**Hand-over after the visit to the net loft**

The customer repairs seines and trawls. Several units in a row must haul a net along the hall and hold it up in loops. They want an overhead travelling crane that carries a powered net drum instead of a hook. We expect to sell 20 a year.

**Net**
- Safe working load 5 t: all the net hanging from the drum. The crane must refuse an overload.
- Rated drum torque 1,500 N m, at least 7.5 kN of pull at the drum's surface, and at least 18 m/min.
- Bundles up to 900 mm wide and 500 mm high must pass over the drum.
- The net may leave up to 35° off plumb along the hall. It then pulls the crane along with up to 5.6 kN, and a parked crane must stay put.

**Travel**
- Along the whole hall at 20 m/min or more.
- Across it by at least 1.8 m, at 8 m/min or more.

**Building**
- Bearing seats stand every 3 m on two lines 4.0 m apart.
- 700 mm is free above the seats. Nothing may hang more than 1,900 mm below them.
- Crane and one 6 m bay of runway together: 2,500 kg at most.

**Supply and surroundings**
- 400 V three-phase, with 5.7 kW of motor power per crane. Electrical gear to IP54.
- Indoors, with wet, salty nets and loose fibres.
- One person on the floor works it while walking beside the net, and must be able to stop everything from there.

**Acceptance**
- Load test on site: 125% standing, 110% moving.

**Cost**
- Works cost of €35,000 per crane with its bay. Tooling for the whole series may cost €5,000.

# The design

**A hauler, not a hoist**

Lifting all 5 t on one side at 18 m/min takes 49 kN × 0.3 m/s = 14.7 kW. The hall gives 5.7 kW. So the net lies over the drum, its two sides nearly balance, and the drum supplies only the difference by friction.

At 1,500 N m, 7.5 kN of pull allows a radius of 200 mm at most. A 324 mm tube with 10 mm of rubber has 172 mm and pulls 8.7 kN. With an assumed friction of 0.4 over half a turn, the slack side must still hold about 3.5 kN; a lighter tail will slip.

**Running above the seats**

An underslung bridge would put the girder's top no higher than the runway's underside. That is 550 mm lower than here, and the frame would end about 2,255 mm below the seats. The carriages therefore run on top of the runway, with the girder bolted between them.

Each runway beam is an HEB 160 resting on every seat. With a 900 mm bundle, a rail carries up to 48 kN, and side pull brings one of its two wheels to 26 kN. Two such wheels, 1.36 m apart, would give 23 kN m on a 3 m span, or 75 MPa. Two cranes buffer to buffer bring wheels within 0.38 m of each other; three on one span give about 36 kN m, or 117 MPa, against a yield of 355 MPa. Using every second seat would save fixings, but 48 kN in the middle of 6 m sags an HEB 160 by about 40 mm. Keeping the sag within 10 mm takes an HEB 240 and adds some 490 kg, which breaks the mass limit.

**A frame that follows the net**

A rigid frame would put the 5.6 kN side pull 1.60 m below the girder's middle: 9.0 kN m of twist in an I section. Hanging the frame on pins 0.56 m below that middle cuts it to 3.1 kN m. The frame swings 40° each way, until shoulders on the hanger plates meet its top bar.

The hangers stand at ±570 mm and the uprights at ±595 mm, so the top bar has only a 25 mm lever to carry. With a 900 mm bundle pushed to one side, one pin takes about 30 kN. A 300 mm bundle at the drum's end brings that to about 43 kN, and the load test to 1.25 × 43 = 54 kN. Pins for 40 kN would be too weak, so these are 60 kN load-measuring pins, and they give the overload stop.

**One girder, and its lower flange**

Twin girders would double the end joints and tracks, which the cost aim speaks against. One welded I section, 320 mm deep with 160 × 20 flanges and a 10 mm web, has a modulus of 1.02 million mm³. Net, trolley and frame weigh about 57 kN; at mid-span they give 57 kN m, 56 MPa and 2.2 mm of sag.

The harder case is local. Side pull loads one trolley wheel to about 26 kN, 58 mm out from the web. Spread at 45°, that bends the flange to about 195 MPa.

The end plates stop below the top flange, so a 15 mm nose plate on each sloping end ties the two together and takes the twist. With ends open between the flanges, the end welds might see 200 MPa at rated side pull and 300 MPa at the peak, by estimate. Two 10 mm plates therefore box in the last 180 mm of each end.

**A trolley that side pull can't tip**

The wheels' contacts are 126 mm apart. The side pull acts 420 mm below them, a moment of 2.35 kN m. Below 37 kN of total weight, one side would lift. Four counter rollers therefore run 1.5 mm under the flange.

Driving only one side would lose grip just then. A cross shaft with two pinions drives all four wheels through idlers. Each wheel has a bearing on either side of its load line, at up to about 13 kN each, half of the wheel's 26 kN. Side pull adds 2.8 kN at a wheel's flange, 62.5 mm below bearings 34 mm apart, and brings one of them to about 18 kN. The wheels sit inside the side plates, and their load tries to tilt the plates. A welded box-section cradle under the girder holds the plates square.

Left open, the gears would catch fingers and twine from above, from below and at the trolley's ends. A hood of 3 mm sheet steel, welded to each side plate, covers them above and at the ends, and a screwed tray closes the trolley below.

**Drum, shaft and frame**

The shaft is 70 mm 42CrMo4. With a 900 mm bundle to one side, and the drum and gearmotor added, a bearing takes about 29 kN, 126 mm outside the hub's end: 3.7 kN m and about 109 MPa of reversed bending. The keys end 65 mm inside the hub, away from that point. The gearbox's torque arm adds 6.5 kN sideways, which makes it 30 kN. At 19 rpm, a flange bearing rated at about 60 kN then lasts some 7,000 hours.

Rims and net guides leave 1,044 mm between them. The radio receiver under the top bar is the lowest thing over the drum, and leaves about 580 mm.

**What each axis needs and gets**

- Drum: 4 kW at 1,450 rpm gives 26 N m; × 77 that is 2.0 kN m before losses, for 1,500 N m. Speed is 20 m/min. The 110 N m brake holds about 8.4 kN m, just what all 5 t on one side at the rubber needs.
- Along the hall: 6.5 t needs 0.6 kN for rolling, at 1%, and 1.3 kN to accelerate at 0.2 m/s². Two 0.55 kW gearmotors give 2.6 kN at 24 m/min.
- Across: 5.8 t needs 1.7 kN on the same basis. The same gearmotor gives 2.8 kN at 10 m/min.
- Parked: braked wheels under a lightly loaded crane can't hold 5.6 kN. Each carriage has a sprung 6 kN rail clamp that opens with the travel brakes. With the trolley at its left end and a 300 mm bundle at the drum's left end, the left rail takes 87%, or 4.9 kN.

**Twenty a year, with €5,000 for tooling**

The tooling money is €250 per crane over one year. Patterns for wheels, housings and hubs would use it up, so no piece we make is cast. Each family asks something of its shape:

- Plates are laser-cut S355 or S235, mostly flat; threaded ones are drilled and tapped in jigs.
- Frame, cradle and carriages are sawn hollow sections. Bearing seats are milled, because a weldment won't place them.
- Girder flanges are sawn flats.
- Wheels and gears are turned from 42CrMo4; the trolley's teeth are hobbed and induction-hardened.
- The drum's hubs are bored in line after welding.
- Shims at the girder's ends and behind the cradle take up welding errors.

Weldments are painted against salt; end discs, shims and spacer rings are zinc-plated. Wheels, gears and shafts are only blackened or oiled, and need upkeep. The ball bearings are sealed. Gearmotors, bearings, clamps, buffers and all electrical gear are bought. Using one travel gearmotor in three places saves variants and spares.

**Power and signals across three moving joints**

An enclosed conductor line follows the right runway. The carriage tows its collector by a pin in a slot, so the rail's errors don't load it. From a junction box on the bridge, two round cables hang from carriers on a C-track, held by five arms. They loop past the swing pins and enter the cabinet from below.

The cabinet rides on the frame's right side, opposite the drum's gearmotor. A radio transmitter lets the operator walk beside the net. Its stop, or loss of signal, drops the main contactor and closes every brake. The inverters share one braking resistor.

**Assembly and service**

Carriages are completed first, then bolted to the girder over picked shims. The trolley's two sides close round the girder, the tray is screwed under them, and the cradle follows. The bridge goes on to the runway. The drum unit is built on the floor, with the shaft passed through once the drum is in the frame, then lifted to the hangers and pinned.

The trolley's gearmotor comes off from outside, on the crane. To oil the gears, the tray's six screws are taken out, and it sinks 42 mm on to the cradle.

**Check against the brief**

- 5 t: the sums hold at girder, shaft and pins for a 900 mm bundle, and at the 60 kN pins for a 300 mm bundle at the drum's end too, with 54 kN in the test. Missed at the wheels. With full side pull, a trolley wheel's bearing sees 18 kN, above a 6207's static rating of about 15 kN. The carriage wheels' bearings, at 13 kN each, come close to it. The trolley's wheels need sealed roller bearings; the loads on these, on the carriage wheels' bearings, on the drum's shaft and its bearings and on the flange must be worked out for the narrow bundle and the load test too. Until then, heavy narrow bundles must run near the middle. To be tested at 125% and 110%.
- Overload: load pins and drum torque stop the drum at 1.1 times rating. To be tested; for the load test the controller's limit is raised, and then set back.
- Torque, pull, speed: met, with 1,500 N m, 8.7 kN at the rubber and 20 m/min. A thick bundle rides further out and gets less pull.
- Bundle: met, 1,044 × 580 mm.
- Angle: met, 40°.
- Parked under 5.6 kN: met on paper, 4.9 kN on a 6 kN clamp. A torque peak of 2,400 N m would put 7.8 kN on the left rail. The wheel's brake adds only 5 N m × 29 / 0.08 m = 1.8 kN, which leaves no margin, so the controller must limit the drum to 1,800 N m while the crane is parked.
- Travel: met, with 24 m/min along, and 1.9 m between the limit switches at 10 m/min across. One bay gives 4.0 m between stops; more bays extend it. Cranes that share a runway still need distance sensors, to stop neighbours before their buffers meet, or their drums when swung towards each other, which takes 0.4 m more.
- Room: met, with runways 4.0 m apart, about 620 mm above the seats and 1,705 mm below.
- Mass: met by estimate, 2,200 kg.
- Motor power: met, 4 + 3 × 0.55 = 5.65 kW.
- IP54: missed at the braking resistor's ventilated cover and the slotted conductor line. A closed resistor must replace the first; it has to shed 2.4 kW without a fan, and its size hangs on how long the customer pays out net at a stretch. A cable reel on each crane must replace the second, laying its cable in a lane of its own along the runway; whether there is room for a lane per crane has to be checked. Cabinet and terminal boxes are rated IP55 or better; the cabinet's filter fans, the motors and the other devices outside the boxes are bought to IP54.
- Floor control: met by radio for a single crane, with a transmitter ordered along with the receiver. Missed for several on one net, as each transmitter stops only its own crane: one stop must reach the receivers of all of them.
- Salt and fibres: to be tested. Hoods and tray keep fingers out of the meshes of the trolley's gears. Gaps of 8 mm beside the web and 27 mm under the girder must stay, and one of about 45 mm is left at each corner, between the hood's end and the hanger tube. Loose fibres can still get in there, and at the corners a finger can touch a wheel's teeth, about 90 mm in; the nearest mesh is 220 mm in. So the manual has the isolator switched off before anyone reaches into the trolley.
- Works cost and tooling: not costed, which must be done before release. The single girder, cut and welded steel and the shared gearmotor serve it.

Weak spots that must go: the drum brake has no margin with 5 t on one side, and a thick bundle makes that worse, so the test load hangs on both sides. A brake for 5 t on a 500 mm bundle, 0.172 + 0.25 = 0.42 m out, would need 49 kN × 0.42 m = 21 kN m, ten times the gearmotor's torque and far too much for gearbox and keys. So the manual forbids making the net fast to the drum: lying loose, with a mean pull of 24.5 kN, it slips at 0.4 × 0.172 m × π × 24.5 kN = 5.3 kN m, below the brake's 8.4. The 0.4 is assumed, and must be measured on wet and dry nets. The girder's end welds must be worked out anew for the boxed ends, and checked with strain gauges; until then the 200 and 300 MPa estimated for open ends stand. The travel drives can't work against a taut net: once brakes and clamps open, its 5.6 kN beats their 2.6 kN and drags the crane along. An angle sensor on the frame, read with load pins that measure across the frame as well as along it, must shut them, and keep them shut, whenever the net pulls harder than the drives. The limit has to be worked out and tried, for at every start the net's own inertia already pulls with 5 t × 0.2 m/s² = 1.0 kN.

The model that follows doesn't yet have the trolley's roller bearings, the closed resistor, the cable reel, the distance sensors, the shared radio stop, or the angle sensor with its pins, and I hold back its release until all of them are in and the open sums are done.

design.py (build123d, millimetres) builds the pieces and their assembly, and ends with product, the parts list, where each made piece names the folder of its shop programs. Part 1 of 6:

FILE: design.py
"""Overhead gantry net winch crane, SWL 5 t: runway, bridge, trolley, swinging frame and rubber-covered drum."""

import math
from collections import namedtuple

from build123d import *


Section = namedtuple("Section", "w h wall r")
Strip = namedtuple("Strip", "path t width r holes")
Key = namedtuple("Key", "w h length sunk proud")
Shaft = namedtuple("Shaft", "start steps grooves keys tapped")
Motor = namedtuple("Motor", "d length body stator rotor stack shaft bearing bearing_w pinion reach box box_h brake cable")

X, Y, Z = Vector(1, 0, 0), Vector(0, 1, 0), Vector(0, 0, 1)
LIFT = 495  # the drum's axis above the frame's lowest point; all heights below count from that axis
EDGE = 1  # chamfer of turned edges, the lead-in of every seat
PITCH = {5: 0.8, 6: 1, 8: 1.25, 10: 1.5, 12: 1.75, 16: 2, 20: 2.5, 24: 3}
CLEAR = {5: 5.5, 6: 6.6, 8: 9, 10: 11, 12: 13.5, 16: 17.5, 20: 22}
HEXAGON = {
    5: (8, 3.5, 4.7, 6.2),
    6: (10, 4, 5.2, 7),
    8: (13, 5.3, 6.8, 9.2),
    10: (16, 6.4, 8.4, 11.2),
    12: (18, 7.5, 10.8, 14.4),
    16: (24, 10, 14.8, 19.7),
    20: (30, 12.5, 18, 24),
    24: (36, 15, 21.5, 28.7)}

# Runway: one bay of the hall's length; the building carries it every 3 m
SPAN, LEFT_RAIL = 4000, -1080
RIGHT_RAIL, MID_SPAN = LEFT_RAIL + SPAN, LEFT_RAIL + SPAN / 2
RUNWAY_LENGTH, RUNWAY_SIZE, RUNWAY_WEB, RUNWAY_FLANGE, RUNWAY_ROOT = 6000, 160, 8, 13, 15  # HEB 160
RAIL_W, RAIL_H, RAIL_TOP = 50, 30, 1400
RUNWAY_TOP = RAIL_TOP - RAIL_H
RUNWAY_BOTTOM = RUNWAY_TOP - RUNWAY_SIZE
LONG_TRAVEL = 2000  # the crane runs the whole hall; here its stops close one bay
STOP_W, STOP_H, STOP_T, STOP_RIB = 120, 200, 15, 100
CONDUCTOR_X, CONDUCTOR_TOP, CONDUCTOR_W, CONDUCTOR_H, CONDUCTOR_WALL, CONDUCTOR_SLOT, CONDUCTOR_LENGTH = 2790, 1180, 54, 88, 4, 18, 5800
CONDUCTOR_BAR, CONDUCTOR_BAR_Z = (2, 14), (-24, -48)
BRACKET_W, BRACKET_T, BRACKET_LENGTH, BRACKET_END = 50, 10, 235, 25
BRACKET_Y = [k * 1350 for k in range(-2, 3)]
COLLECTOR_Y, COLLECTOR_BOX, COLLECTOR_DROP = 300, (50, 120, 50), 146
# A flag beside the right rail slows the bridge over the last 570 of its travel; each switch meets only its own flag
RUNWAY_FLAG, RUNWAY_FLAG_LENGTH, RUNWAY_FLAG_OFF, RUNWAY_FLAG_PAST, BRIDGE_SENSOR_Y, SENSING_GAP = Section(40, 40, 5, 0), 600, 68, 30, 350, 12

# End carriages
CARRIAGE, CARRIAGE_LENGTH, CARRIAGE_CAP = Section(120, 200, 8, 16), 1600, 12
# The caps reach down on both sides of the rail, clear of the runway's flags, and catch a carriage that loses a wheel
CATCH_W, CATCH_DROP, CATCH_GAP, CATCH_R = 104, 32, 10, 4
WHEEL_D, WHEEL_FLANGE_D, WHEEL_W, WHEEL_Y = 160, 186, 84, 680
WHEEL_GROOVE, WHEEL_FLARE = RAIL_W + 12, 2  # 12 of play on the rail, between tapered flanges
WHEEL_SEAT_D, WHEEL_SEAT_PLAY, WHEEL_COLLAR = 40, 0.02, (47, 7)  # H7/g6: the keyed axle slides in up to its collar
AXLE_Z, CARRIAGE_Z = RAIL_TOP + WHEEL_D / 2, 1510
WINDOW_W, WINDOW_LENGTH, WINDOW_R = 88, 196, 9
BEARING_D, BEARING_OD, BEARING_W, BEARING_LAND, RACEWAY = 35, 72, 17, 47, (9, 2)  # 6207
SHAFT_RING, SHAFT_GROOVE_D, SHAFT_GROOVE = 1.5, 33, 1.6  # DIN 471-35
BORE_RING, BORE_RING_W, BORE_GROOVE_D, BORE_GROOVE = 1.7, 2.8, 73.8, 1.8  # snap ring SB 72
BEARING_SEAT_D, LIP_D = BEARING_OD - 0.03, 64  # N7, where the outer ring turns; a standing ring slides in H7
RING_D, RING_PLAY, RING_EDGE, RING_W = 46, 0.3, 0.3, 5  # spacer rings on the 35 seats
HOUSING_D, HOUSING_SPIGOT, HOUSING_FLANGE, HOUSING_PCD, HOUSING_PLAY, HOUSING_NOSE = 124, 85, 12, 104, 0.14, 15
# The inner bearing of an axle is held between its housing's lip and a snap ring; the outer one floats 2 each way
AXLE_END, DRIVE_SEAT_D, DRIVE_SEAT = 69, 30, 118
WHEEL_KEY, DRIVE_KEY, PINION_KEY, DRUM_KEY = Key(12, 8, 63, 5, 3.3), Key(8, 7, 70, 4, 3.3), Key(10, 8, 40, 5, 3.3), Key(20, 12, 125, 7.5, 4.9)  # DIN 6885
# A sprung rail clamp in each carriage holds the net's pull along the hall; it opens with the travel brakes
CLAMP, CLAMP_Y, CLAMP_SCREWS, CLAMP_TAP, CLAMP_ENTRY = (84, 180, 188), 400, (28, 70), 18, (20, 24)
SHOE, SHOE_GAP, SHOE_BOTTOM = (8, 120, 100), 7, RUNWAY_TOP + 6
DRIVE_FACE = 100  # the gearbox's face, inward from the rail
ARM_T, ARM_REACH, ARM_D, ARM_EYE = 8, 150, 145, 50
TRAVEL_BUSH, DRUM_BUSH = (12, 25, 20), (32, 56, 40)  # bore, outside, length
POST_D = 30
POST_LENGTH = DRIVE_FACE - ARM_T / 2 - TRAVEL_BUSH[2] / 2 - CARRIAGE.w / 2
BRIDGE_BUFFER, TROLLEY_BUFFER = (80, 60, 12), (50, 38, 10)  # diameter, length, stud
STOP_Y = LONG_TRAVEL + CARRIAGE_LENGTH / 2 + CARRIAGE_CAP + BRIDGE_BUFFER[1]

GIRDER_BOTTOM, GIRDER_H, FLANGE_W, FLANGE_T, WEB_T, GIRDER_NOSE = 1440, 320, 160, 20, 10, 30
GIRDER_TOP = GIRDER_BOTTOM + GIRDER_H
JOINT_W, JOINT_H, JOINT_BOTTOM, JOINT_T, END_PLATE_T = 270, 270, 1420, 25, 15
JOINT_BOLTS = [(y, z) for y in (-105, 105) for z in (45, 135, 225)]
JOINT_GUSSET, JOINT_GUSSET_Y, GUSSET_T = (100, 75), 60, 10
SHIM_T = 3  # shims are picked from 1 to 6 thick at assembly, and take up the errors of the weldments
JOINT_STACK = JOINT_T + SHIM_T + END_PLATE_T
GIRDER_LENGTH = SPAN - CARRIAGE.w - 2 * JOINT_STACK
NOSE_T, NOSE_RISE = 15, GIRDER_TOP - FLANGE_T - JOINT_BOTTOM - JOINT_H  # a plate on each sloping end ties the top flange to the end plate
BOXING = (180, 10, 70)  # length, thickness and distance from the web's middle of the plates that box in the girder's ends
CROSS_TRAVEL = (-175, 1825)
TROLLEY_STOP = (160, 105, 20)
SENSOR_X = 285  # each of the trolley's two switches meets only its own flag, 50 before the buffers touch
FLAG_X, FLAG_SCREW_Y, FLAG_SLOT, FLAG_SLOT_AT = (CROSS_TRAVEL[0] - SENSOR_X, CROSS_TRAVEL[1] + SENSOR_X), (-55, -25), (16, 50), 40
FLAG = Strip([(-10, 3), (-186, 3), (-186, -100)], 6, 100, 8, [(0, -10 - y, 0, CLEAR[8]) for y in FLAG_SCREW_Y])
STRAP_W, STRAP_T, STRAP_BOTTOM, STRAP_EARTH_Z = 40, 8, 1410, 1725
JUNCTION_X, JUNCTION_Z, JUNCTION, JUNCTION_SCREWS = 2620, 1550, (300, 300, 150), (120, 75)  # 36 clear of the trolley, whose buffers give 19
JUNCTION_GLANDS, JUNCTION_GLAND_Z = [(-70, 1), (30, 1), (75, 1), (-70, -1)], 45  # along the box; top or bottom
JUNCTION_SIDE_GLANDS = [(95, 75), (95, 110)]  # up, and out from the box's back
JUNCTION_BOSS, JUNCTION_EARTH = 6, (45, 100)
INLET_X, INLET_OUT, INLET_FLANGE, INLET_SCREWS, INLET_D, INLET_LENGTH = 60, 72, (75, 6), 60, 57, 46  # IEC 60309, 32 A
PLUG_D, PLUG_LENGTH, PLUG_GAP = 68, 110, 14
COLLECTOR_FOOT = CARRIAGE_Z + 70, (20, 60)  # top of the foot, and its screws below that
COLLECTOR_SLOT = (15, 45)  # the arm tows the collector by a pin, which floats 15 sideways and 7 in height
ARM_BOX, ARM_BOX_Z, ARM_BOX_SCREWS, ARM_BOX_TAP = (80, 140, 65), 1060, (10, 50), 14
COLLECTOR_KNEE, COLLECTOR_REACH = (-160, -110), CONDUCTOR_X - RIGHT_RAIL + CARRIAGE.w / 2
COLLECTOR_ARM = Strip(
    [(-4, 0), (-4, COLLECTOR_KNEE[1]), COLLECTOR_KNEE, (COLLECTOR_KNEE[0], -560), (-30, -560)], 8, 60, 12,
    [(0, s, 0, CLEAR[8]) for s in COLLECTOR_FOOT[1]] + [(2, COLLECTOR_FOOT[0] + COLLECTOR_KNEE[1] - ARM_BOX_Z - s, 0, CLEAR[6]) for s in ARM_BOX_SCREWS])

# Festoon
FESTOON_ARM, FESTOON_ARM_LENGTH, FESTOON_ARM_END, FESTOON_SCREW_Y = Section(30, 30, 3, 0), 750, 80, (-45, 45)
FESTOON_X = [MID_SPAN + k * 925 for k in range(-2, 3)]
TRACK_Y, TRACK, TRACK_SLOT, TRACK_LENGTH, TRACK_DROP = -630, Section(30, 32, 2, 0), 10, 3900, 14
TRACK_TOP = GIRDER_TOP - TRACK_DROP
TRACK_CLIP_X, TRACK_CLIP_W, TRACK_CLIP_T = (-270, 300, 1100, 2050), 16, 3
TOW_X, CARRIER_X, ANCHOR_X = -470, (590, 1670, 2490), 2830
SADDLE_DROP, SADDLE_FOOT, SADDLE_WINDOW = 72, 101, (34, 20)
CONDUIT_D, CONDUIT_WALL, CONDUIT_R, CONDUIT_BUSH, CLIP_FOOT = 25, 2, 100, 3, 26
BRIDGE_CONDUIT_Y, BRIDGE_CONDUIT_LENGTH = -235, 3860

# Trolley
PLATE_T, PLATE_Y, PLATE_END, PLATE_BOTTOM, PLATE_TOP, PLATE_R, EAR_R = 15, 137, 515, 1265, 1618, 35, 42
PLATE_GAP = 2 * (PLATE_Y - PLATE_T)
# Hoods and a tray guard the gears' meshes against fingers and twine; the hoods' ends are notched round the girder's flange
HOOD_EDGE, HOOD_Z, HOOD_NOTCH = 13, 1612.5, (87, 1470)
HOOD = Strip([(-503, -197.5), (-503, 0), (503, 0), (503, -197.5)], 3, PLATE_Y - PLATE_T - HOOD_EDGE, 5, [])
TRAY, TRAY_SCREW_X, TRAY_SCREW_Y = (1100, 270, 3), (-500, 0, 500), 128
STAY_X, STAY_Z, STAY_D, STAY_THREAD, STAY_END, STAY_WASHER = 570, 1385, 30, 24, 40, (72, 25, 5)
SPACER_Z, SPACER_D = 1354, 40
# Counter rollers (NUTR 3580) run just under the girder, so that the net's side pull can't tip the trolley
COUNTER_X, COUNTER_Y, COUNTER_D, COUNTER_W, COUNTER_RACE, COUNTER_GAP = 460, 49, 80, 29, 50, 1.5
COUNTER_Z = GIRDER_BOTTOM - COUNTER_GAP - COUNTER_D / 2
# Drop stops reach over the girder's flange, and catch a corner that loses its wheel
DROP_STOP, DROP_STOP_X, DROP_STOP_GAP = (77, 80, 20), 485, 6
ROLLER_X, ROLLER_D, ROLLER_FLANGE_D, ROLLER_HUB_D = 370, 125, 148, 105
ROLLER_Z = GIRDER_BOTTOM + FLANGE_T + ROLLER_D / 2
ROLLER_OFF, ROLLER_GEAR, ROLLER_FLANGE, ROLLER_TREAD, ROLLER_LIP = 21, 24, 10, 36, 5  # from the plate's outer face; 4 of play between the flanges
ROLLER_NOSE = 13  # carries the second bearing, so that the whole tread lies between the two
ROLLER_W = ROLLER_GEAR + ROLLER_FLANGE + ROLLER_TREAD + ROLLER_NOSE
ROLLER_SEAT = ROLLER_W - ROLLER_LIP - 3 * BEARING_W
STUD_SPIGOT, STUD_COLLAR, STUD_SHOULDER, STUD_SHORT, STUD_TIP = 40, (60, 4), 45, 1, 5
ROOT_FILLET, ROOT_LAND, FLANGE_FILLET = 1.4, 1.7, 0.8
MODULE, PINION_TEETH, IDLER_TEETH, ROLLER_TEETH, BACKLASH = 4, 22, 72, 40, 0.3
# A cross shaft with two pinions drives and brakes all four wheels, whichever side the net's pull unloads
PINION_Z, PINION_Y, PINION_W, PINION_HUB, CROSS_SHAFT_D = 1345, 119, 29, (52, 21), 42
GEARBOX_FLANGE, GEARBOX_FLANGE_BORE, GEARBOX_FLANGE_SPIGOT, GEARBOX_FLANGE_PCD, GEARBOX_FLANGE_ANGLE = (240, 12), 56, 6, 212, 15
IDLER_W, IDLER_LIP, IDLER_SPIGOT, IDLER_HOLE, IDLER_HOLE_PCD = 26, 3, 20, 50, 180
IDLER_SEAT = IDLER_W - IDLER_LIP - BEARING_W
BUFFER_PAD, BUFFER_PAD_T, BUFFER_Z = 70, 12, 1505
CRADLE, CRADLE_X, CRADLE_BOTTOM, CRADLE_TOP, POST_CAP_T = Section(120, 60, 5, 10), 247, 1100, 1560, 8
PAD_W, PAD_T, PAD_SCREW_X, PAD_SCREW_Z = 140, 12, 50, (1295, 1365)
PAD_Y = PLATE_Y + SHIM_T
CRADLE_Y = PAD_Y + PAD_T + CRADLE.w / 2
CRADLE_GUSSET, CRADLE_GUSSET_Z = (40, 95), 1405
SENSOR_RAIL, SENSOR_Y = (730, 30, 16), -226
SENSOR, SENSOR_SCREWS, SENSOR_SINK, SENSOR_SOCKET, SENSOR_PLUG = (40, 40, 54), (10, 7), 10, (12, 12), (15, 36)
SENSOR_BRACKET, SENSOR_LIFT, BRACKET_SCREW_X, BRACKET_SLOT = (90, 157, 4), 98, 15, (16, 34, 131)  # heights count from the rail's underside
TOW_SCREW_Z = (1540, 1575)
TOW_PIN, TOW_SLOT, TOW_PLAY = (14, 25), (15, 31), 8  # the slot leaves the trolley its side play and tilt
TOW_TOP, TOW_REACH = TRACK_TOP - SADDLE_FOOT - TOW_PLAY, -TRACK_Y - PLATE_Y
TOW_ARM = Strip([(5, -115), (5, -5), (530, -5)], 10, 60, 20, [(0, z - TOW_TOP + 115, 0, CLEAR[8]) for z in TOW_SCREW_Z])

# Swing
PIN_Z, PIN_D, PIN_PLAY, SWING = 1040, 35, 0.05, 40
PIN_HEAD, PIN_TIP = (34, 36), 4  # the pins measure the load on the drum
KEEPER, KEEPER_SINK, KEEPER_SCREWS = (80, 25, 6), 5, 50  # DIN 15058
HANGER_T, HANGER_TOP_W, HANGER_R, HANGER_HEEL, HANGER_TUBE = 20, 230, 50, (22, 40), (55, 31)
# Spigots carry a hanger in both plates, and a screwed bar below them keeps it from turning
HANGER_SPIGOT, HANGER_SPIGOT_PLAY, HANGER_BAR_Z = (42, 13), 0.15, 1305
HANGER_BAR_X = STAY_X - HANGER_T / 2 - SPACER_D / 2
HANGER_BUSH, BALL_D, BALL_W = 55, 47, 25  # GE 35
HANGER_SEAT = HANGER_BUSH - 0.04  # N7
LUG_T, LUG_W, LUG_GAP = 12, 84, 40  # room for the inner welds, and 2.5 of float each way beside the spacer rings

# Frame
UPRIGHT, UPRIGHT_X, FRAME_BOTTOM, SHAFT_HOLE, CAP_T = Section(60, 100, 6, 9), 595, -490, 86, 5
TOP_BAR, FRAME_TOP = Section(80, 100, 6, 9), 985
FRAME_IN, FRAME_OUT, TOP_BAR_Z = UPRIGHT_X - UPRIGHT.w / 2, UPRIGHT_X + UPRIGHT.w / 2, FRAME_TOP - TOP_BAR.w / 2
UPRIGHT_LENGTH = FRAME_TOP - TOP_BAR.w - FRAME_BOTTOM
TIE_D, TIE_WALL, TIE_Z = 70, 4, -450
BEARING_PLATE, BEARING_PLATE_T = 205, 20
UNIT_SIDE, UNIT_BOLTS, UNIT_FLANGE, UNIT_BOSS, UNIT_RING, UNIT_SET_Z = 193, 152, 22, (148, 51), (87, 1, 75), 63  # UCF 214
UNIT_X = FRAME_OUT + BEARING_PLATE_T
KNEE, KNEE_TOP, KNEE_T, KNEE_W, KNEE_SHELF = (160, 180, 15), -285, 6, 76, 10
REACTION_Z, REACTION_LUG, REACTION_SHORT = -230, (76, 25), 1  # the pin ends short of its bush, which an end disc clamps
DRUM_ARM_T, DRUM_ARM_D, DRUM_ARM_EYE, DRUM_ARM_HOLE = 12, 210, 80, 110
GUIDE_T, GUIDE_APEX_Z, GUIDE_APEX_R, GUIDE_SLOPE, GUIDE_EDGE, GUIDE_GAP = 6, 800, 55, 26, 610, 3
GUIDE_SCREWS, GUIDE_SPACER_D, GUIDE_SINK = [(y, z) for y in (-22, 22) for z in (480, 770)], 24, 13.5
CONDUIT_Z, CONDUIT_START, CONDUIT_KNEE, CONDUIT_X, CONDUIT_SLOPE, CONDUIT_END = 930, 500, -690, -932, 50, 420
CLIP_X = (-450, 0, 450)
CLEAT_X, CLEAT_WINDOW, CLEAT_T, CLEAT_SCREWS = (-40, 380), (56, 18), 2, 70  # hold the cables on the top bar
EARTH_X, EARTH_Y, EARTH_LUG = (480, 515), 30, (12, 1, 26)
CABINET_RAIL, CABINET_RAIL_LENGTH, CABINET_SCREWS = Section(60, 40, 4, 6), 460, (215, 240)
RECEIVER, RECEIVER_SCREWS = (65, 150, 50), 36

# Drum
DRUM_FACE, TUBE_D, TUBE_WALL, COVER_T, COVER_SEAM = 1060, 324, 8, 10, 0.4
# Two discs on each hub take its bending moment in their planes; the outer one stands back, to leave room for its 8 mm fillet welds
DISC_T, DISC_BACK, DISC_PITCH, FIT_GAP = 15, 15, 128, 0.4
DRUM_FLANGE_D, DRUM_FLANGE_T, RIM_D = 810, 6, 22
HUB_D, HUB_LENGTH, HUB_END = 120, 200, 557
SHAFT_D, SHAFT_LENGTH, SLEEVE_D, SLEEVE_PLAY, DRUM_END_PLAY = 70, 1600, 80, 0.3, 0.5
GUIDE_SPACER = FRAME_IN - DRUM_FACE / 2 - GUIDE_T

# Gearmotors, bought complete
# Their gears are drawn as pitch cylinders, and their bearings as plain rings
TRAVEL_MOTOR = Motor(
    d=130, length=310, body=160, stator=104, rotor=62, stack=85, shaft=15, bearing=35, bearing_w=11, pinion=14, reach=48, box=80, box_h=45, brake=94, cable=14)
DRUM_MOTOR = Motor(
    d=228, length=440, body=230, stator=175, rotor=110, stack=130, shaft=30, bearing=62, bearing_w=16, pinion=23.6, reach=32, box=110, box_h=55, brake=190, cable=16)
TRAVEL_CASE, TRAVEL_OFFSET, TRAVEL_SPIGOT, TRAVEL_PCD, TRAVEL_HOLLOW = (170, 280, 110), 120, 80, 115, (45, 5)
TRAVEL_GEARS = (64, 14, 45)  # pitch radii: output wheel, layshaft pinion, layshaft wheel
DRUM_CASE, DRUM_CASE_X, DRUM_NECK, DRUM_PCD, DRUM_BOSS, DRUM_HOLLOW, DRUM_POCKET = (230, 275, 144), -815, (216, 200), 175, (200, 80), (95, 82), (85, 56)
DRUM_GEARS, DRUM_LAYSHAFT = (96, 16, 51, 15, 44.2), (56, 97)  # pitch radii: output wheel, its pinion, bevel wheel, bevel pinion, input wheel
MESH, RUN = 0.1, 0.04  # gaps drawn at the units' pitch circles and journals
SHAFT_LEFT = DRUM_CASE_X - DRUM_POCKET[1] + 2
HUB_KEY_BACK = 65  # the hub's keys end well inside it, clear of the shaft's greatest bending
SHAFT_KEYS = (DRUM_CASE_X + 15 - SHAFT_LEFT, HUB_KEY_BACK + DRUM_KEY.length / 2 - HUB_END - SHAFT_LEFT)  # two keys at each place, opposite each other
DRUM_ARM_X = DRUM_CASE_X + DRUM_BOSS[1] + DRUM_ARM_T / 2
DRUM_SLEEVE = UNIT_X + UNIT_RING[1] - HUB_END - SHIM_T - DRUM_END_PLAY
DRIVE_SLEEVE = -DRUM_CASE_X - DRUM_HOLLOW[1] - UNIT_X - UNIT_RING[2]
COVER_BEAD = 0.5  # snaps a shaft cover on to its collar
END_DISC, IDLER_DISC, STUD_DISC, DRUM_DISC = (42, 6), (30, 6), (56, 15), (84, 8)  # diameter and thickness

# Cabinet; places on it count from the middle of its back: along the hall, up, and outward
CABINET, CABINET_Z, CABINET_WALL, DOOR_DEPTH, CABINET_LIP, GLAND_PLATE = (500, 600, 210), 450, 1.5, 20, 20, 6
CABINET_X = FRAME_OUT + CABINET_RAIL.w
PANEL, PANEL_T, PANEL_OFF, PANEL_SCREWS = (450, 545), 5, 16, (200, 258)
DRUM_INVERTER, TRAVEL_INVERTER, INVERTER_Y, INVERTER_X = (140, 184, 158), (105, 142, 158), 150, (-115, 25, 145)
DIN_LENGTH, TERMINAL_RAIL, DIN_Y, DIN_END = 420, 280, (-40, -185), 10
ISOLATOR, ISOLATOR_SCREWS = (50, 80, 70), 96
ISOLATOR_X, TERMINALS_X, LOCKS = -170, 10, [(-222, y) for y in (-220, 220)]
POWER_GLANDS, GLAND_OUT = (-170, -95, -50, -5), 62
SIGNAL_GLANDS = [(40, 55), (80, 55), (60, 90), (100, 90), (116, 55)]  # along the hall, and outward
CABINET_EARTH, DOOR_EARTH, EARTH_STUD = (238, 120), (190, -240), 12
SEAL_WASHER, SMALL_SEAL_WASHER = (14, 8.7, 1), (11, 6.7, 1)
BEACON_X, SOUNDER_X, SIGNAL_OUT = -30, 80, 168
STOP_BUTTON_OUT = 160  # on the rear wall, for a fitter on a platform
RESISTOR, RESISTOR_AT, RESISTOR_SCREWS, RESISTOR_GLAND_Y = (150, 380, 75), (90, 110), 300, -185
RESISTOR_FAN, RESISTOR_FAN_X = (60, 25), 40
VENT, VENT_Y, VENT_OUT, VENT_HOLE = (150, 200, 35), (-140, 140), 110, 124


# Outlines and profiles that several pieces share


def polar(r, angle):
    return r * math.cos(math.radians(angle)), r * math.sin(math.radians(angle))


def corners(pcd):
    """Four places on a pitch circle, at 45 degrees."""
    return [polar(pcd / 2, a) for a in (45, 135, 225, 315)]


def four(x, y):
    return [(i * x, j * y) for i in (-1, 1) for j in (-1, 1)]


def between(a, b, far):
    """The point that lies a from the origin and b from the point far, on the left of the line to it."""
    d = math.hypot(*far)
    return polar(a, math.degrees(math.atan2(far[1], far[0]) + math.acos((a * a + d * d - b * b) / (2 * a * d))))


def stepped(steps, bore=False, start=0, edge=EDGE):
    """The (radius, z) corners of a run of (diameter, length) steps, with every sharp edge chamfered."""
    way, z, points = -1 if bore else 1, start, []
    for k, (d, length) in enumerate(steps):
        r = d / 2
        before, after = (way * (d - steps[n][0]) > 2 * edge if 0 <= n < len(steps) else True for n in (k - 1, k + 1))
        points += [(r - way * edge, z), (r, z + edge)] if before else [(r, z)]
        z += length
        points += [(r, z - edge), (r - way * edge, z)] if after else [(r, z)]
    return points


def tapped(d, depth, z, way):
    """The corners of a blind tapped hole on the axis, from its mouth at z to the drill's point."""
    core = (d - PITCH[d]) / 2
    floor = depth + 3 * PITCH[d]
    return [
        (r, z + way * s)
        for r, s in [(d / 2 + EDGE, 0), (d / 2, EDGE), (d / 2, depth), (core, depth), (core, floor), (0, floor + core / math.tan(math.radians(59)))]]


def half_section(outside, inside=None):
    """The face that is revolved: an outside profile, and a bore or the axis."""
    with BuildSketch(Plane.XZ) as sketch:
        Polygon(*outside, *(inside or [(0, outside[0][1]), (0, outside[-1][1])])[::-1], align=None)
    return sketch.sketch


def band(inner, outer, z0, z1):
    """The half section of a plain ring or groove."""
    return half_section([(outer / 2, z0), (outer / 2, z1)], [(inner / 2, z0), (inner / 2, z1)])


def keyseat(key, d, z, side=1):
    """The outline of a keyseat, on its floor on the +x or -x side of a shaft."""
    with BuildSketch(Plane((side * (d / 2 - key.sunk), 0, z), x_dir=Z, z_dir=side * X)) as sketch:
        SlotOverall(key.length, key.w)
    return sketch.sketch


def keyway(key, d, z=0):
    """The outline of a hub's keyway, on the +x side of its bore."""
    with BuildSketch(Plane.XY.offset(z)) as sketch:
        Rectangle(d / 2 + key.proud, key.w, align=(Align.MIN, Align.CENTER))
    return sketch.sketch


def two_keyways(key, d, z=0):
    with BuildSketch(Plane.XY.offset(z)) as sketch:
        Rectangle(d + 2 * key.proud, key.w)
    return sketch.sketch


def tooth_gaps(teeth):
    """The gaps of a 20 degree involute gear with a tooth on +x."""
    pitch, pressure = MODULE * teeth / 2, math.radians(20)
    base, root, past = pitch * math.cos(pressure), pitch - 1.25 * MODULE, pitch + 1.1 * MODULE
    foot, toe = root + ROOT_FILLET, math.degrees(ROOT_LAND / 2 / root)
    low = max(base, foot)

    def half_gap(r):
        turn = math.acos(base / r)
        return math.degrees((math.pi * MODULE + BACKLASH) / (4 * pitch) + math.tan(turn) - turn - math.tan(pressure) + pressure)

    radii = [low + (past - low) * k / 5 for k in range(6)]
    with BuildSketch() as gap:
        with BuildLine():
            for side in (-1, 1):
                Spline(*[polar(r, side * half_gap(r)) for r in radii])
                if foot < low:
                    Line(polar(foot, side * half_gap(low)), polar(low, side * half_gap(low)))
                TangentArc(polar(root, side * toe), polar(foot, side * half_gap(low)), tangent=(0, side))
            Line(polar(root, -toe), polar(root, toe))
            Line(polar(past, -half_gap(past)), polar(past, half_gap(past)))
        make_face()
    return Sketch([gap.face().rotate(Axis.Z, (k + 0.5) * 360 / teeth) for k in range(teeth)])


def hollow_section(section):
    with BuildSketch() as sketch:
        RectangleRounded(section.w, section.h, section.r)
        RectangleRounded(section.w - 2 * section.wall, section.h - 2 * section.wall, section.r - section.wall, mode=Mode.SUBTRACT)
    return sketch.sketch


def box_tube(section, length):
    with BuildPart() as tube:
        extrude(hollow_section(section), length)
    return tube.part


def round_tube(d, wall, length):
    with BuildPart() as tube:
        with BuildSketch():
            Circle(d / 2)
            Circle(d / 2 - wall, mode=Mode.SUBTRACT)
        extrude(amount=length)
    return tube.part


def flat_bar(w, t, length, holes=()):
    """A bar along z; holes: (x, z, diameter) through its thickness."""
    with BuildPart() as bar:
        with BuildSketch():
            Rectangle(w, t)
        extrude(amount=length)
        for x, z, d in holes:
            with Locations(Plane((x, 0, z), z_dir=Y)):
                Hole(d / 2, t)
    return bar.part


def plate(w, h, t, r, holes=()):
    """A rectangular plate about its middle; holes: (x, y, diameter)."""
    with BuildPart() as part:
        with BuildSketch():
            RectangleRounded(w, h, r) if r else Rectangle(w, h)
            for x, y, d in holes:
                with Locations((x, y)):
                    Circle(d / 2, mode=Mode.SUBTRACT)
        extrude(amount=t)
    return part.part


def disc(d, hole, t):
    with BuildPart() as part:
        with BuildSketch():
            Circle(d / 2)
            Circle(hole / 2, mode=Mode.SUBTRACT)
        extrude(amount=t)
    return part.part


def gusset(a, b, t, nose=10):
    """A three-cornered rib with blunt tips and legs a and b along x and y."""
    with BuildPart() as rib:
        with BuildSketch():
            Polygon((0, 0), (a, 0), (a, nose), (nose, b), (0, b), align=None)
        extrude(amount=t)
    return rib.part


def legs(strip):
    """Start, heading and length of each leg of a bent strip's middle line, which lies in the xz plane."""
    points = [Vector(x, 0, z) for x, z in strip.path]
    return [(a, (b - a).normalized(), (b - a).length) for a, b in zip(points, points[1:])]


def bent_strip(strip):
    """A strip with square bends; holes: (leg, distance along it, y, diameter)."""
    start, heading, _ = legs(strip)[0]
    with BuildPart() as part:
        with BuildLine(Plane.XZ) as middle:
            FilletPolyline(*strip.path, radius=strip.r + strip.t / 2)
        with BuildSketch(Plane(start, x_dir=Y, z_dir=heading)):
            Rectangle(strip.width, strip.t)
        sweep(path=middle.wire())
        for leg, along, y, d in strip.holes:
            start, heading, _ = legs(strip)[leg]
            with Locations(Plane(start + heading * along + Y * y, z_dir=heading.cross(Y))):
                Hole(d / 2, strip.t)
    return part.part


def sleeve(profile, bore):
    with BuildPart() as part:
        revolve(half_section(profile, bore), Axis.Z)
    return part.part


ON = (Align.CENTER, Align.CENTER, Align.MIN)
UNDER = (Align.CENTER, Align.CENTER, Align.MAX)

# Runway


def make_rail():
    return flat_bar(RAIL_W, RAIL_H, 2 * STOP_Y)


def make_runway_stop():
    return plate(STOP_W, STOP_H, STOP_T, 0)


def make_runway_stop_rib():
    return gusset(STOP_RIB, STOP_H - 20, STOP_T)


def make_runway_flag():
    w, h, wall, _ = RUNWAY_FLAG
    with BuildPart() as flag:
        with BuildSketch():
            Rectangle(w, wall, align=Align.MIN)
            Rectangle(wall, h, align=Align.MIN)
        extrude(amount=RUNWAY_FLAG_LENGTH)
    return flag.part


def make_conductor_bracket():
    return plate(BRACKET_LENGTH, BRACKET_W, BRACKET_T, 5, [(BRACKET_END - BRACKET_LENGTH / 2, 0, CLEAR[8])])


# Girder

TOP_FLANGE_LENGTH = GIRDER_LENGTH - 2 * GIRDER_NOSE
TOP_FLANGE_TAPS = [(y, x - MID_SPAN + TOP_FLANGE_LENGTH / 2) for xs, ys in ((FESTOON_X, FESTOON_SCREW_Y), (FLAG_X, FLAG_SCREW_Y)) for x in xs for y in ys]


def make_top_flange():
    return flat_bar(FLANGE_W, FLANGE_T, TOP_FLANGE_LENGTH, [(x, z, 8) for x, z in TOP_FLANGE_TAPS])


def make_bottom_flange():
    return flat_bar(FLANGE_W, FLANGE_T, GIRDER_LENGTH)


def make_girder_web():
    half, height = GIRDER_LENGTH / 2, GIRDER_H - 2 * FLANGE_T
    shoulder = height - NOSE_RISE
    with BuildPart() as web:
        with BuildSketch():
            Polygon((-half, 0), (half, 0), (half, shoulder), (half - GIRDER_NOSE, height), (GIRDER_NOSE - half, height), (-half, shoulder), align=None)
        extrude(amount=WEB_T)
    return web.part


def make_nose_plate():
    """Lies on the web's slope. Its square edges leave a vee for the weld to the end plate, and one for that to the top flange."""
    return plate(FLANGE_W, math.hypot(GIRDER_NOSE, NOSE_RISE), NOSE_T, 0)


def make_boxing_plate():
    """Stands between the flanges, from the end plate inward, with the web's slope."""
    length, t, _ = BOXING
    height = GIRDER_H - 2 * FLANGE_T
    with BuildPart() as part:
        with BuildSketch():
            Polygon((0, 0), (length, 0), (length, height), (GIRDER_NOSE, height), (0, height - NOSE_RISE), align=None)
        extrude(amount=t)
    return part.part


JOINT_HOLES = [(y, z - JOINT_H / 2) for y, z in JOINT_BOLTS]


def make_girder_end_plate():
    return plate(JOINT_W, JOINT_H, END_PLATE_T, 10, [(*p, CLEAR[16]) for p in JOINT_HOLES])


def make_joint_plate():
    return plate(JOINT_W, JOINT_H, JOINT_T, 10, [(*p, 16) for p in JOINT_HOLES])


def make_joint_shim():
    return plate(JOINT_W, JOINT_H, SHIM_T, 10, [(*p, CLEAR[16]) for p in JOINT_HOLES])


def make_joint_gusset():
    return gusset(*JOINT_GUSSET, GUSSET_T)


def make_trolley_stop():
    reach, height, t = TROLLEY_STOP
    with BuildPart() as stop:
        with BuildSketch() as outline:
            Rectangle(reach, height, align=Align.MIN)
            fillet(outline.vertices().group_by(Axis.X)[-1], 15)
            chamfer(outline.vertices().sort_by_distance((0, 0, 0))[0], 12)  # clears the girder's fillet weld
        extrude(amount=t)
    return stop.part


def make_limit_flag():
    with BuildPart() as flag:
        add(bent_strip(FLAG))
        with BuildSketch(Plane((FLAG.path[-1][0], 0, FLAG.path[-1][1] + FLAG_SLOT_AT), x_dir=Z, z_dir=X)):
            SlotOverall(FLAG_SLOT[1], FLAG_SLOT[0])
        extrude(amount=FLAG.t, both=True, mode=Mode.SUBTRACT)
    return flag.part


STRAP_LENGTH = GIRDER_TOP - STRAP_BOTTOM
STRAP_TAPS = [(0, JUNCTION_Z + s * JUNCTION_SCREWS[1] - STRAP_BOTTOM - STRAP_LENGTH / 2) for s in (-1, 1)]
STRAP_EARTH = (0, STRAP_EARTH_Z - STRAP_BOTTOM - STRAP_LENGTH / 2)


def make_box_strap():
    return plate(STRAP_W, STRAP_LENGTH, STRAP_T, 0, [(*p, 8) for p in STRAP_TAPS] + [(*STRAP_EARTH, 6)])


FESTOON_ARM_HOLES = [(FESTOON_ARM_END - y, CLEAR[8]) for y in (*FESTOON_SCREW_Y, TRACK_Y)] + [(FESTOON_ARM_END - BRIDGE_CONDUIT_Y + CLIP_FOOT, CLEAR[6])]


def make_festoon_arm():
    w, h, wall, _ = FESTOON_ARM
    with BuildPart() as arm:
        with BuildSketch():
            Rectangle(w, h, align=(Align.CENTER, Align.MIN))
            with Locations((0, wall)):
                Rectangle(w - 2 * wall, h, align=(Align.CENTER, Align.MIN), mode=Mode.SUBTRACT)
        extrude(amount=FESTOON_ARM_LENGTH)
        for z, d in FESTOON_ARM_HOLES:
            with Locations(Plane((0, 0, z), z_dir=Y)):
                Hole(d / 2, wall)
    return arm.part


def make_bridge_conduit():
    return round_tube(CONDUIT_D, CONDUIT_WALL, BRIDGE_CONDUIT_LENGTH)


def make_collector_arm():
    with BuildPart() as arm:
        add(bent_strip(COLLECTOR_ARM))
        with BuildSketch(Plane.XY.offset(COLLECTOR_ARM.path[-1][1])):
            with Locations((COLLECTOR_REACH, 0)):
                SlotOverall(COLLECTOR_SLOT[1], COLLECTOR_SLOT[0])
        extrude(amount=COLLECTOR_ARM.t, both=True, mode=Mode.SUBTRACT)
    return arm.part


# End carriages

CARRIAGE_AXLES = [(AXLE_Z - CARRIAGE_Z, CARRIAGE_LENGTH / 2 + s * WHEEL_Y) for s in (-1, 1)]
COLLECTOR_TAPS = [(COLLECTOR_FOOT[0] - s - CARRIAGE_Z, CARRIAGE_LENGTH / 2 + COLLECTOR_Y) for s in COLLECTOR_FOOT[1]]
CLAMP_AT = CARRIAGE_LENGTH / 2 + CLAMP_Y
CARRIAGE_WINDOWS = [z for _, z in CARRIAGE_AXLES] + [CLAMP_AT]
CLAMP_HOLES = [(x, CLAMP_AT + z, CLEAR[10]) for x, z in four(*CLAMP_SCREWS)] + [(0, CLAMP_AT, CLAMP_ENTRY[0] + 2)]
BRIDGE_SENSOR_Z = RUNWAY_TOP + RUNWAY_FLAG.h + SENSING_GAP + SENSOR[2]  # of a switch's base; its face looks down
SENSOR_TAPS = [
    (BRIDGE_SENSOR_Z - SENSOR_SCREWS[1] - CARRIAGE_Z, CARRIAGE_LENGTH / 2 + k * BRIDGE_SENSOR_Y + s * SENSOR_SCREWS[0]) for k in (-1, 1) for s in (-1, 1)]


def make_carriage_beam():
    with BuildPart() as beam:
        extrude(hollow_section(CARRIAGE), CARRIAGE_LENGTH)
        for y, z in CARRIAGE_AXLES:
            with BuildSketch(Plane((0, y, z), x_dir=Y, z_dir=X)):
                Circle(HOUSING_SPIGOT / 2)
                with Locations(*corners(HOUSING_PCD)):
                    Circle(4)
            extrude(amount=CARRIAGE.w, both=True, mode=Mode.SUBTRACT)
        for z in CARRIAGE_WINDOWS:
            with BuildSketch(Plane((0, 0, z), x_dir=X, z_dir=-Y)):
                RectangleRounded(WINDOW_W, WINDOW_LENGTH, WINDOW_R)
            extrude(amount=CARRIAGE.h, mode=Mode.SUBTRACT)
        for x, z, d in CLAMP_HOLES:
            with Locations(Plane((x, CARRIAGE.h / 2, z), z_dir=Y)):
                Hole(d / 2, CARRIAGE.wall + 1)
        for side, taps, d in ((1, COLLECTOR_TAPS, 8), (-1, SENSOR_TAPS, 5)):
            with Locations(*[Plane((side * CARRIAGE.w / 2, y, z), z_dir=side * X) for y, z in taps]):
                Hole(d / 2, CARRIAGE.wall + 1)
    return beam.part


def make_carriage_cap():
    notch_top = RAIL_TOP + CATCH_GAP - CARRIAGE_Z
    with BuildPart() as cap:
        with BuildSketch() as outline:
            RectangleRounded(CARRIAGE.w, CARRIAGE.h, CARRIAGE.r)
            RectangleRounded(CATCH_W, CARRIAGE.h / 2 + CATCH_DROP, CATCH_R, align=(Align.CENTER, Align.MAX))
            with Locations((0, notch_top)):
                Rectangle(RAIL_W + 2 * CATCH_GAP, CARRIAGE.h, align=(Align.CENTER, Align.MAX), mode=Mode.SUBTRACT)
            fillet([v for v in outline.vertices() if abs(v.Y - notch_top) < 1], CATCH_R)
            Circle(BRIDGE_BUFFER[2] / 2, mode=Mode.SUBTRACT)
        extrude(amount=CARRIAGE_CAP)
    return cap.part


WHEEL_FLANGE = (WHEEL_W - WHEEL_GROOVE) / 2
WHEEL_SIDE = [(WHEEL_FLANGE_D / 2 - EDGE, 0), (WHEEL_FLANGE_D / 2, EDGE), (WHEEL_FLANGE_D / 2, WHEEL_FLANGE - WHEEL_FLARE), (WHEEL_D / 2, WHEEL_FLANGE)]
WHEEL_OUTSIDE = WHEEL_SIDE + [(r, WHEEL_W - z) for r, z in WHEEL_SIDE[::-1]]
WHEEL_BORE = stepped([(WHEEL_SEAT_D, WHEEL_W)], bore=True)


def make_travel_wheel():
    with BuildPart() as wheel:
        revolve(half_section(WHEEL_OUTSIDE, WHEEL_BORE), Axis.Z)
        extrude(keyway(WHEEL_KEY, WHEEL_SEAT_D), WHEEL_W, mode=Mode.SUBTRACT)
    return wheel.part


def keyed_shaft(shaft):
    with BuildPart() as part:
        outside = stepped(shaft.steps, start=shaft.start)
        end = outside[-1][1]
        revolve(half_section(outside, [(0, shaft.start), *tapped(*DRIVE_TAP, end, -1)[::-1]] if shaft.tapped else None), Axis.Z)
        for z in shaft.grooves:
            revolve(band(SHAFT_GROOVE_D, BEARING_D + 2, z, z + SHAFT_GROOVE), Axis.Z, mode=Mode.SUBTRACT)
        for key, d, z in shaft.keys:
            extrude(keyseat(key, d, z), key.h, mode=Mode.SUBTRACT)
    return part.part


# Axles count from the wheel's middle, inward
AXLE_BEARINGS = (WHEEL_W / 2 + WHEEL_COLLAR[1], WHEEL_W / 2 + RING_W)  # the inner one, against the collar; the outer one, against the spacer ring
AXLE_GROOVES = (-AXLE_BEARINGS[1] - BEARING_W - SHAFT_GROOVE, AXLE_BEARINGS[0] + BEARING_W)
AXLE_SHOULDER = DRIVE_FACE - TRAVEL_HOLLOW[1]
AXLE_BODY = [(BEARING_D, AXLE_END - WHEEL_W / 2 + EDGE), (WHEEL_SEAT_D - WHEEL_SEAT_PLAY, WHEEL_W - EDGE), WHEEL_COLLAR]
DRIVE_TAP = (10, 22)
IDLE_AXLE = Shaft(-AXLE_END, [*AXLE_BODY, (BEARING_D, BEARING_W + STUD_TIP)], AXLE_GROOVES, [(WHEEL_KEY, WHEEL_SEAT_D, 0)], False)
DRIVE_AXLE = Shaft(
    -AXLE_END, [*AXLE_BODY, (BEARING_D, AXLE_SHOULDER - AXLE_BEARINGS[0]), (DRIVE_SEAT_D, DRIVE_SEAT)], AXLE_GROOVES,
    [*IDLE_AXLE.keys, (DRIVE_KEY, DRIVE_SEAT_D, AXLE_SHOULDER + DRIVE_SEAT / 2)], True)


def make_idle_axle():
    return keyed_shaft(IDLE_AXLE)


def make_drive_axle():
    return keyed_shaft(DRIVE_AXLE)


def ring_profiles(width):
    return stepped([(RING_D, width)], edge=RING_EDGE), stepped([(BEARING_D + RING_PLAY, width)], bore=True, edge=RING_EDGE)


def make_spacer_ring():
    return sleeve(*ring_profiles(RING_W))


HOUSING_SEAT = AXLE_BEARINGS[0] - (CARRIAGE.w / 2 - HOUSING_NOSE)  # from the nose to the located bearing
HOUSING_OUTSIDE = stepped([(HOUSING_SPIGOT - HOUSING_PLAY, HOUSING_NOSE), (HOUSING_D, HOUSING_FLANGE)])
HOUSING_BORE = stepped([(BEARING_OD, HOUSING_SEAT + BEARING_W), (LIP_D, HOUSING_NOSE + HOUSING_FLANGE - HOUSING_SEAT - BEARING_W)], bore=True)


def make_bearing_housing():
    with BuildPart() as housing:
        revolve(half_section(HOUSING_OUTSIDE, HOUSING_BORE), Axis.Z)
        revolve(band(LIP_D, BORE_GROOVE_D, HOUSING_SEAT - BORE_GROOVE, HOUSING_SEAT), Axis.Z, mode=Mode.SUBTRACT)
        with Locations(*corners(HOUSING_PCD)):
            Hole(CLEAR[8] / 2)
    return housing.part


POST_OUTSIDE, POST_BORE = stepped([(POST_D, POST_LENGTH)]), stepped([(TRAVEL_BUSH[0], POST_LENGTH)], bore=True)


def make_torque_post():
    return sleeve(POST_OUTSIDE, POST_BORE)


def torque_arm(d, hole, pcd, screw, reach, eye, bush, t):
    """A plate that is screwed to a gearbox's face, with an eye for a rubber bush on +x."""
    lean = math.degrees(math.acos((d - eye) / 2 / reach))
    big, small = polar(d / 2, lean), polar(eye / 2, lean)
    with BuildPart() as arm:
        with BuildSketch():
            with BuildLine():
                ThreePointArc(big, (-d / 2, 0), (big[0], -big[1]))
                ThreePointArc((reach + small[0], -small[1]), (reach + eye / 2, 0), (reach + small[0], small[1]))
                for s in (-1, 1):
                    Line((big[0], s * big[1]), (reach + small[0], s * small[1]))
            make_face()
            Circle(hole / 2, mode=Mode.SUBTRACT)
            with Locations(*corners(pcd)):
                Circle(CLEAR[screw] / 2, mode=Mode.SUBTRACT)
            with Locations((reach, 0)):
                Circle(bush / 2, mode=Mode.SUBTRACT)
        extrude(amount=t)
    return arm.part


def make_travel_torque_arm():
    return torque_arm(ARM_D, TRAVEL_SPIGOT + 1, TRAVEL_PCD, 8, ARM_REACH, ARM_EYE, TRAVEL_BUSH[1], ARM_T)


def make_end_disc():
    return disc(END_DISC[0], CLEAR[10], END_DISC[1])


# Trolley

IDLER_AT = between(MODULE * (PINION_TEETH + IDLER_TEETH) / 2, MODULE * (IDLER_TEETH + ROLLER_TEETH) / 2, (ROLLER_X, ROLLER_Z - PINION_Z))
IDLER_X, IDLER_Z = IDLER_AT[0], PINION_Z + IDLER_AT[1]
PLATE_SEATS, PLATE_SPACERS, PLATE_STAYS = ([(s * x, z - PINION_Z) for s in (-1, 1)] for x, z in ((ROLLER_X, ROLLER_Z), (ROLLER_X, SPACER_Z), (STAY_X, STAY_Z)))
PLATE_TAPS = [(s * CRADLE_X + k * PAD_SCREW_X, z - PINION_Z) for s in (-1, 1) for k in (-1, 1) for z in PAD_SCREW_Z]
PLATE_IDLERS = [(s * IDLER_X, IDLER_AT[1]) for s in (-1, 1)]
PLATE_TOW_TAPS = [(TOW_X, z - PINION_Z) for z in TOW_SCREW_Z]
PLATE_BARS = [(s * HANGER_BAR_X, HANGER_BAR_Z - PINION_Z) for s in (-1, 1)]
PLATE_COUNTERS = [(s * COUNTER_X, COUNTER_Z - PINION_Z) for s in (-1, 1)]
PLATE_SINK, COUNTER_SINK, COUNTER_HOLE = 18, 36, 17
GEARBOX_FLANGE_HOLES = four(*polar(GEARBOX_FLANGE_PCD / 2, GEARBOX_FLANGE_ANGLE))


def side_plate(holes):
    """About the pinion's axis; holes: (places, diameter) of those that only this side has."""
    bottom, top, stay = PLATE_BOTTOM - PINION_Z, PLATE_TOP - PINION_Z, STAY_Z - PINION_Z
    shared = [
        (PLATE_STAYS, HANGER_SPIGOT[0]), (PLATE_SPACERS + PLATE_BARS, CLEAR[16]), (PLATE_SEATS, STUD_SPIGOT), (PLATE_IDLERS, IDLER_SPIGOT), (PLATE_TAPS, 12)]
    with BuildPart() as part:
        with BuildSketch() as outline:
            half = [(STAY_X, bottom), (STAY_X + EAR_R, stay - EAR_R), (STAY_X + EAR_R, stay + EAR_R), (PLATE_END, stay + EAR_R), (PLATE_END, top)]
            Polygon(*half, *[(-x, y) for x, y in half[::-1]], align=None)
            fillet([v for v in outline.vertices() if abs(v.X) < STAY_X and abs(v.Y - stay - EAR_R) < 1], 15)
            fillet([v for v in outline.vertices() if abs(v.X) > STAY_X or not bottom + 1 < v.Y < top - 1], PLATE_R)
            for places, d in shared + holes:
                with Locations(*places):
                    Circle(d / 2, mode=Mode.SUBTRACT)
        extrude(amount=PLATE_T)
        with Locations(*[(*p, PLATE_T) for p in PLATE_COUNTERS]):
            CounterSinkHole(COUNTER_HOLE / 2, COUNTER_SINK / 2, counter_sink_angle=90)
        with Locations(*[Plane((x, bottom, TRAY_SCREW_Y - PLATE_Y + PLATE_T), z_dir=-Y) for x in TRAY_SCREW_X]):
            Hole(3, 13)
    return part.part


def make_rear_plate():
    return side_plate([([(0, 0)], HOUSING_SPIGOT), (corners(HOUSING_PCD), 8)])


def make_front_plate():
    return side_plate([([(0, 0)], TRAVEL_SPIGOT), (GEARBOX_FLANGE_HOLES, 10), (PLATE_TOW_TAPS, 8)])


FLANGE_RECESS = 5
GEARBOX_FLANGE_OUTSIDE = stepped([(TRAVEL_SPIGOT - 0.06, GEARBOX_FLANGE_SPIGOT), GEARBOX_FLANGE], start=-GEARBOX_FLANGE_SPIGOT)
GEARBOX_FLANGE_INSIDE = stepped(
    [(GEARBOX_FLANGE_BORE, GEARBOX_FLANGE_SPIGOT + GEARBOX_FLANGE[1] - FLANGE_RECESS), (TRAVEL_SPIGOT, FLANGE_RECESS)], bore=True, start=-GEARBOX_FLANGE_SPIGOT)


def make_gearbox_flange():
    """Screwed to the gearbox on the bench, and to the front plate from outside, so that the drive comes off on the crane."""
    with BuildPart() as flange:
        revolve(half_section(GEARBOX_FLANGE_OUTSIDE, GEARBOX_FLANGE_INSIDE), Axis.Z)
        with Locations(*GEARBOX_FLANGE_HOLES):
            Hole(CLEAR[10] / 2)
        with Locations(*[Plane((*p, 0), z_dir=-Z) for p in corners(TRAVEL_PCD)]):
            CounterSinkHole(CLEAR[8] / 2, PLATE_SINK / 2, counter_sink_angle=90)
    return flange.part


def make_drop_stop():
    return gusset(*DROP_STOP, 25)


def make_gear_hood():
    """Its +y edge runs beside the girder's web."""
    with BuildPart() as hood:
        add(bent_strip(HOOD))
        with Locations((0, HOOD_EDGE + HOOD.width / 2 - HOOD_NOTCH[0], HOOD_NOTCH[1] - HOOD_Z)):
            Box(2 * PLATE_END, PLATE_Y, GIRDER_H, align=(Align.CENTER, Align.MIN, Align.MAX), mode=Mode.SUBTRACT)
    return hood.part


TRAY_HOLES = [(x, s * TRAY_SCREW_Y, CLEAR[6]) for s in (-1, 1) for x in TRAY_SCREW_X]


def make_gear_tray():
    return plate(*TRAY, 6, TRAY_HOLES)


def make_buffer_pad():
    return plate(BUFFER_PAD, BUFFER_PAD, BUFFER_PAD_T, 8, [(0, 0, TROLLEY_BUFFER[2])])

GEARED_OUTSIDE = stepped([(MODULE * (ROLLER_TEETH + 2), ROLLER_GEAR), (ROLLER_FLANGE_D, ROLLER_FLANGE), (ROLLER_D, ROLLER_TREAD), (ROLLER_HUB_D, ROLLER_NOSE)])
ROLLER_BORE = stepped([(BEARING_SEAT_D, ROLLER_W - ROLLER_LIP), (LIP_D, ROLLER_LIP)], bore=True)


def make_geared_wheel():
    with BuildPart() as wheel:
        revolve(half_section(GEARED_OUTSIDE, ROLLER_BORE), Axis.Z)
        fillet([e for e in wheel.edges().filter_by(GeomType.CIRCLE) if abs(e.radius - ROLLER_D / 2) < 0.01 and e.center().Z < ROLLER_W / 2], FLANGE_FILLET)
        revolve(band(LIP_D, BORE_GROOVE_D, ROLLER_SEAT - BORE_GROOVE, ROLLER_SEAT), Axis.Z, mode=Mode.SUBTRACT)
        extrude(tooth_gaps(ROLLER_TEETH), ROLLER_GEAR, dir=Z, mode=Mode.SUBTRACT)
    return wheel.part


def make_bearing_spacer():
    return sleeve(*ring_profiles(BEARING_W))


IDLER_OUTSIDE = stepped([(MODULE * (IDLER_TEETH + 2), IDLER_W)])
IDLER_BORE = stepped([(BEARING_SEAT_D, IDLER_W - IDLER_LIP), (LIP_D, IDLER_LIP)], bore=True)
IDLER_HOLES = [polar(IDLER_HOLE_PCD / 2, a) for a in range(0, 360, 60)]


def make_idler_gear():
    with BuildPart() as gear:
        revolve(half_section(IDLER_OUTSIDE, IDLER_BORE), Axis.Z)
        revolve(band(LIP_D, BORE_GROOVE_D, IDLER_SEAT - BORE_GROOVE, IDLER_SEAT), Axis.Z, mode=Mode.SUBTRACT)
        with Locations(*IDLER_HOLES):
            Hole(IDLER_HOLE / 2)
        extrude(tooth_gaps(IDLER_TEETH), IDLER_W, dir=Z, mode=Mode.SUBTRACT)
    return gear.part


PINION_LENGTH = PINION_W + PINION_HUB[1]
PINION_OUTSIDE, PINION_BORE = stepped([(MODULE * (PINION_TEETH + 2), PINION_W), PINION_HUB]), stepped([(BEARING_D, PINION_LENGTH)], bore=True)


def make_pinion():
    with BuildPart() as pinion:
        revolve(half_section(PINION_OUTSIDE, PINION_BORE), Axis.Z)
        extrude(keyway(PINION_KEY, BEARING_D), PINION_LENGTH, mode=Mode.SUBTRACT)
        extrude(tooth_gaps(PINION_TEETH), PINION_W, dir=Z, mode=Mode.SUBTRACT)
    return pinion.part
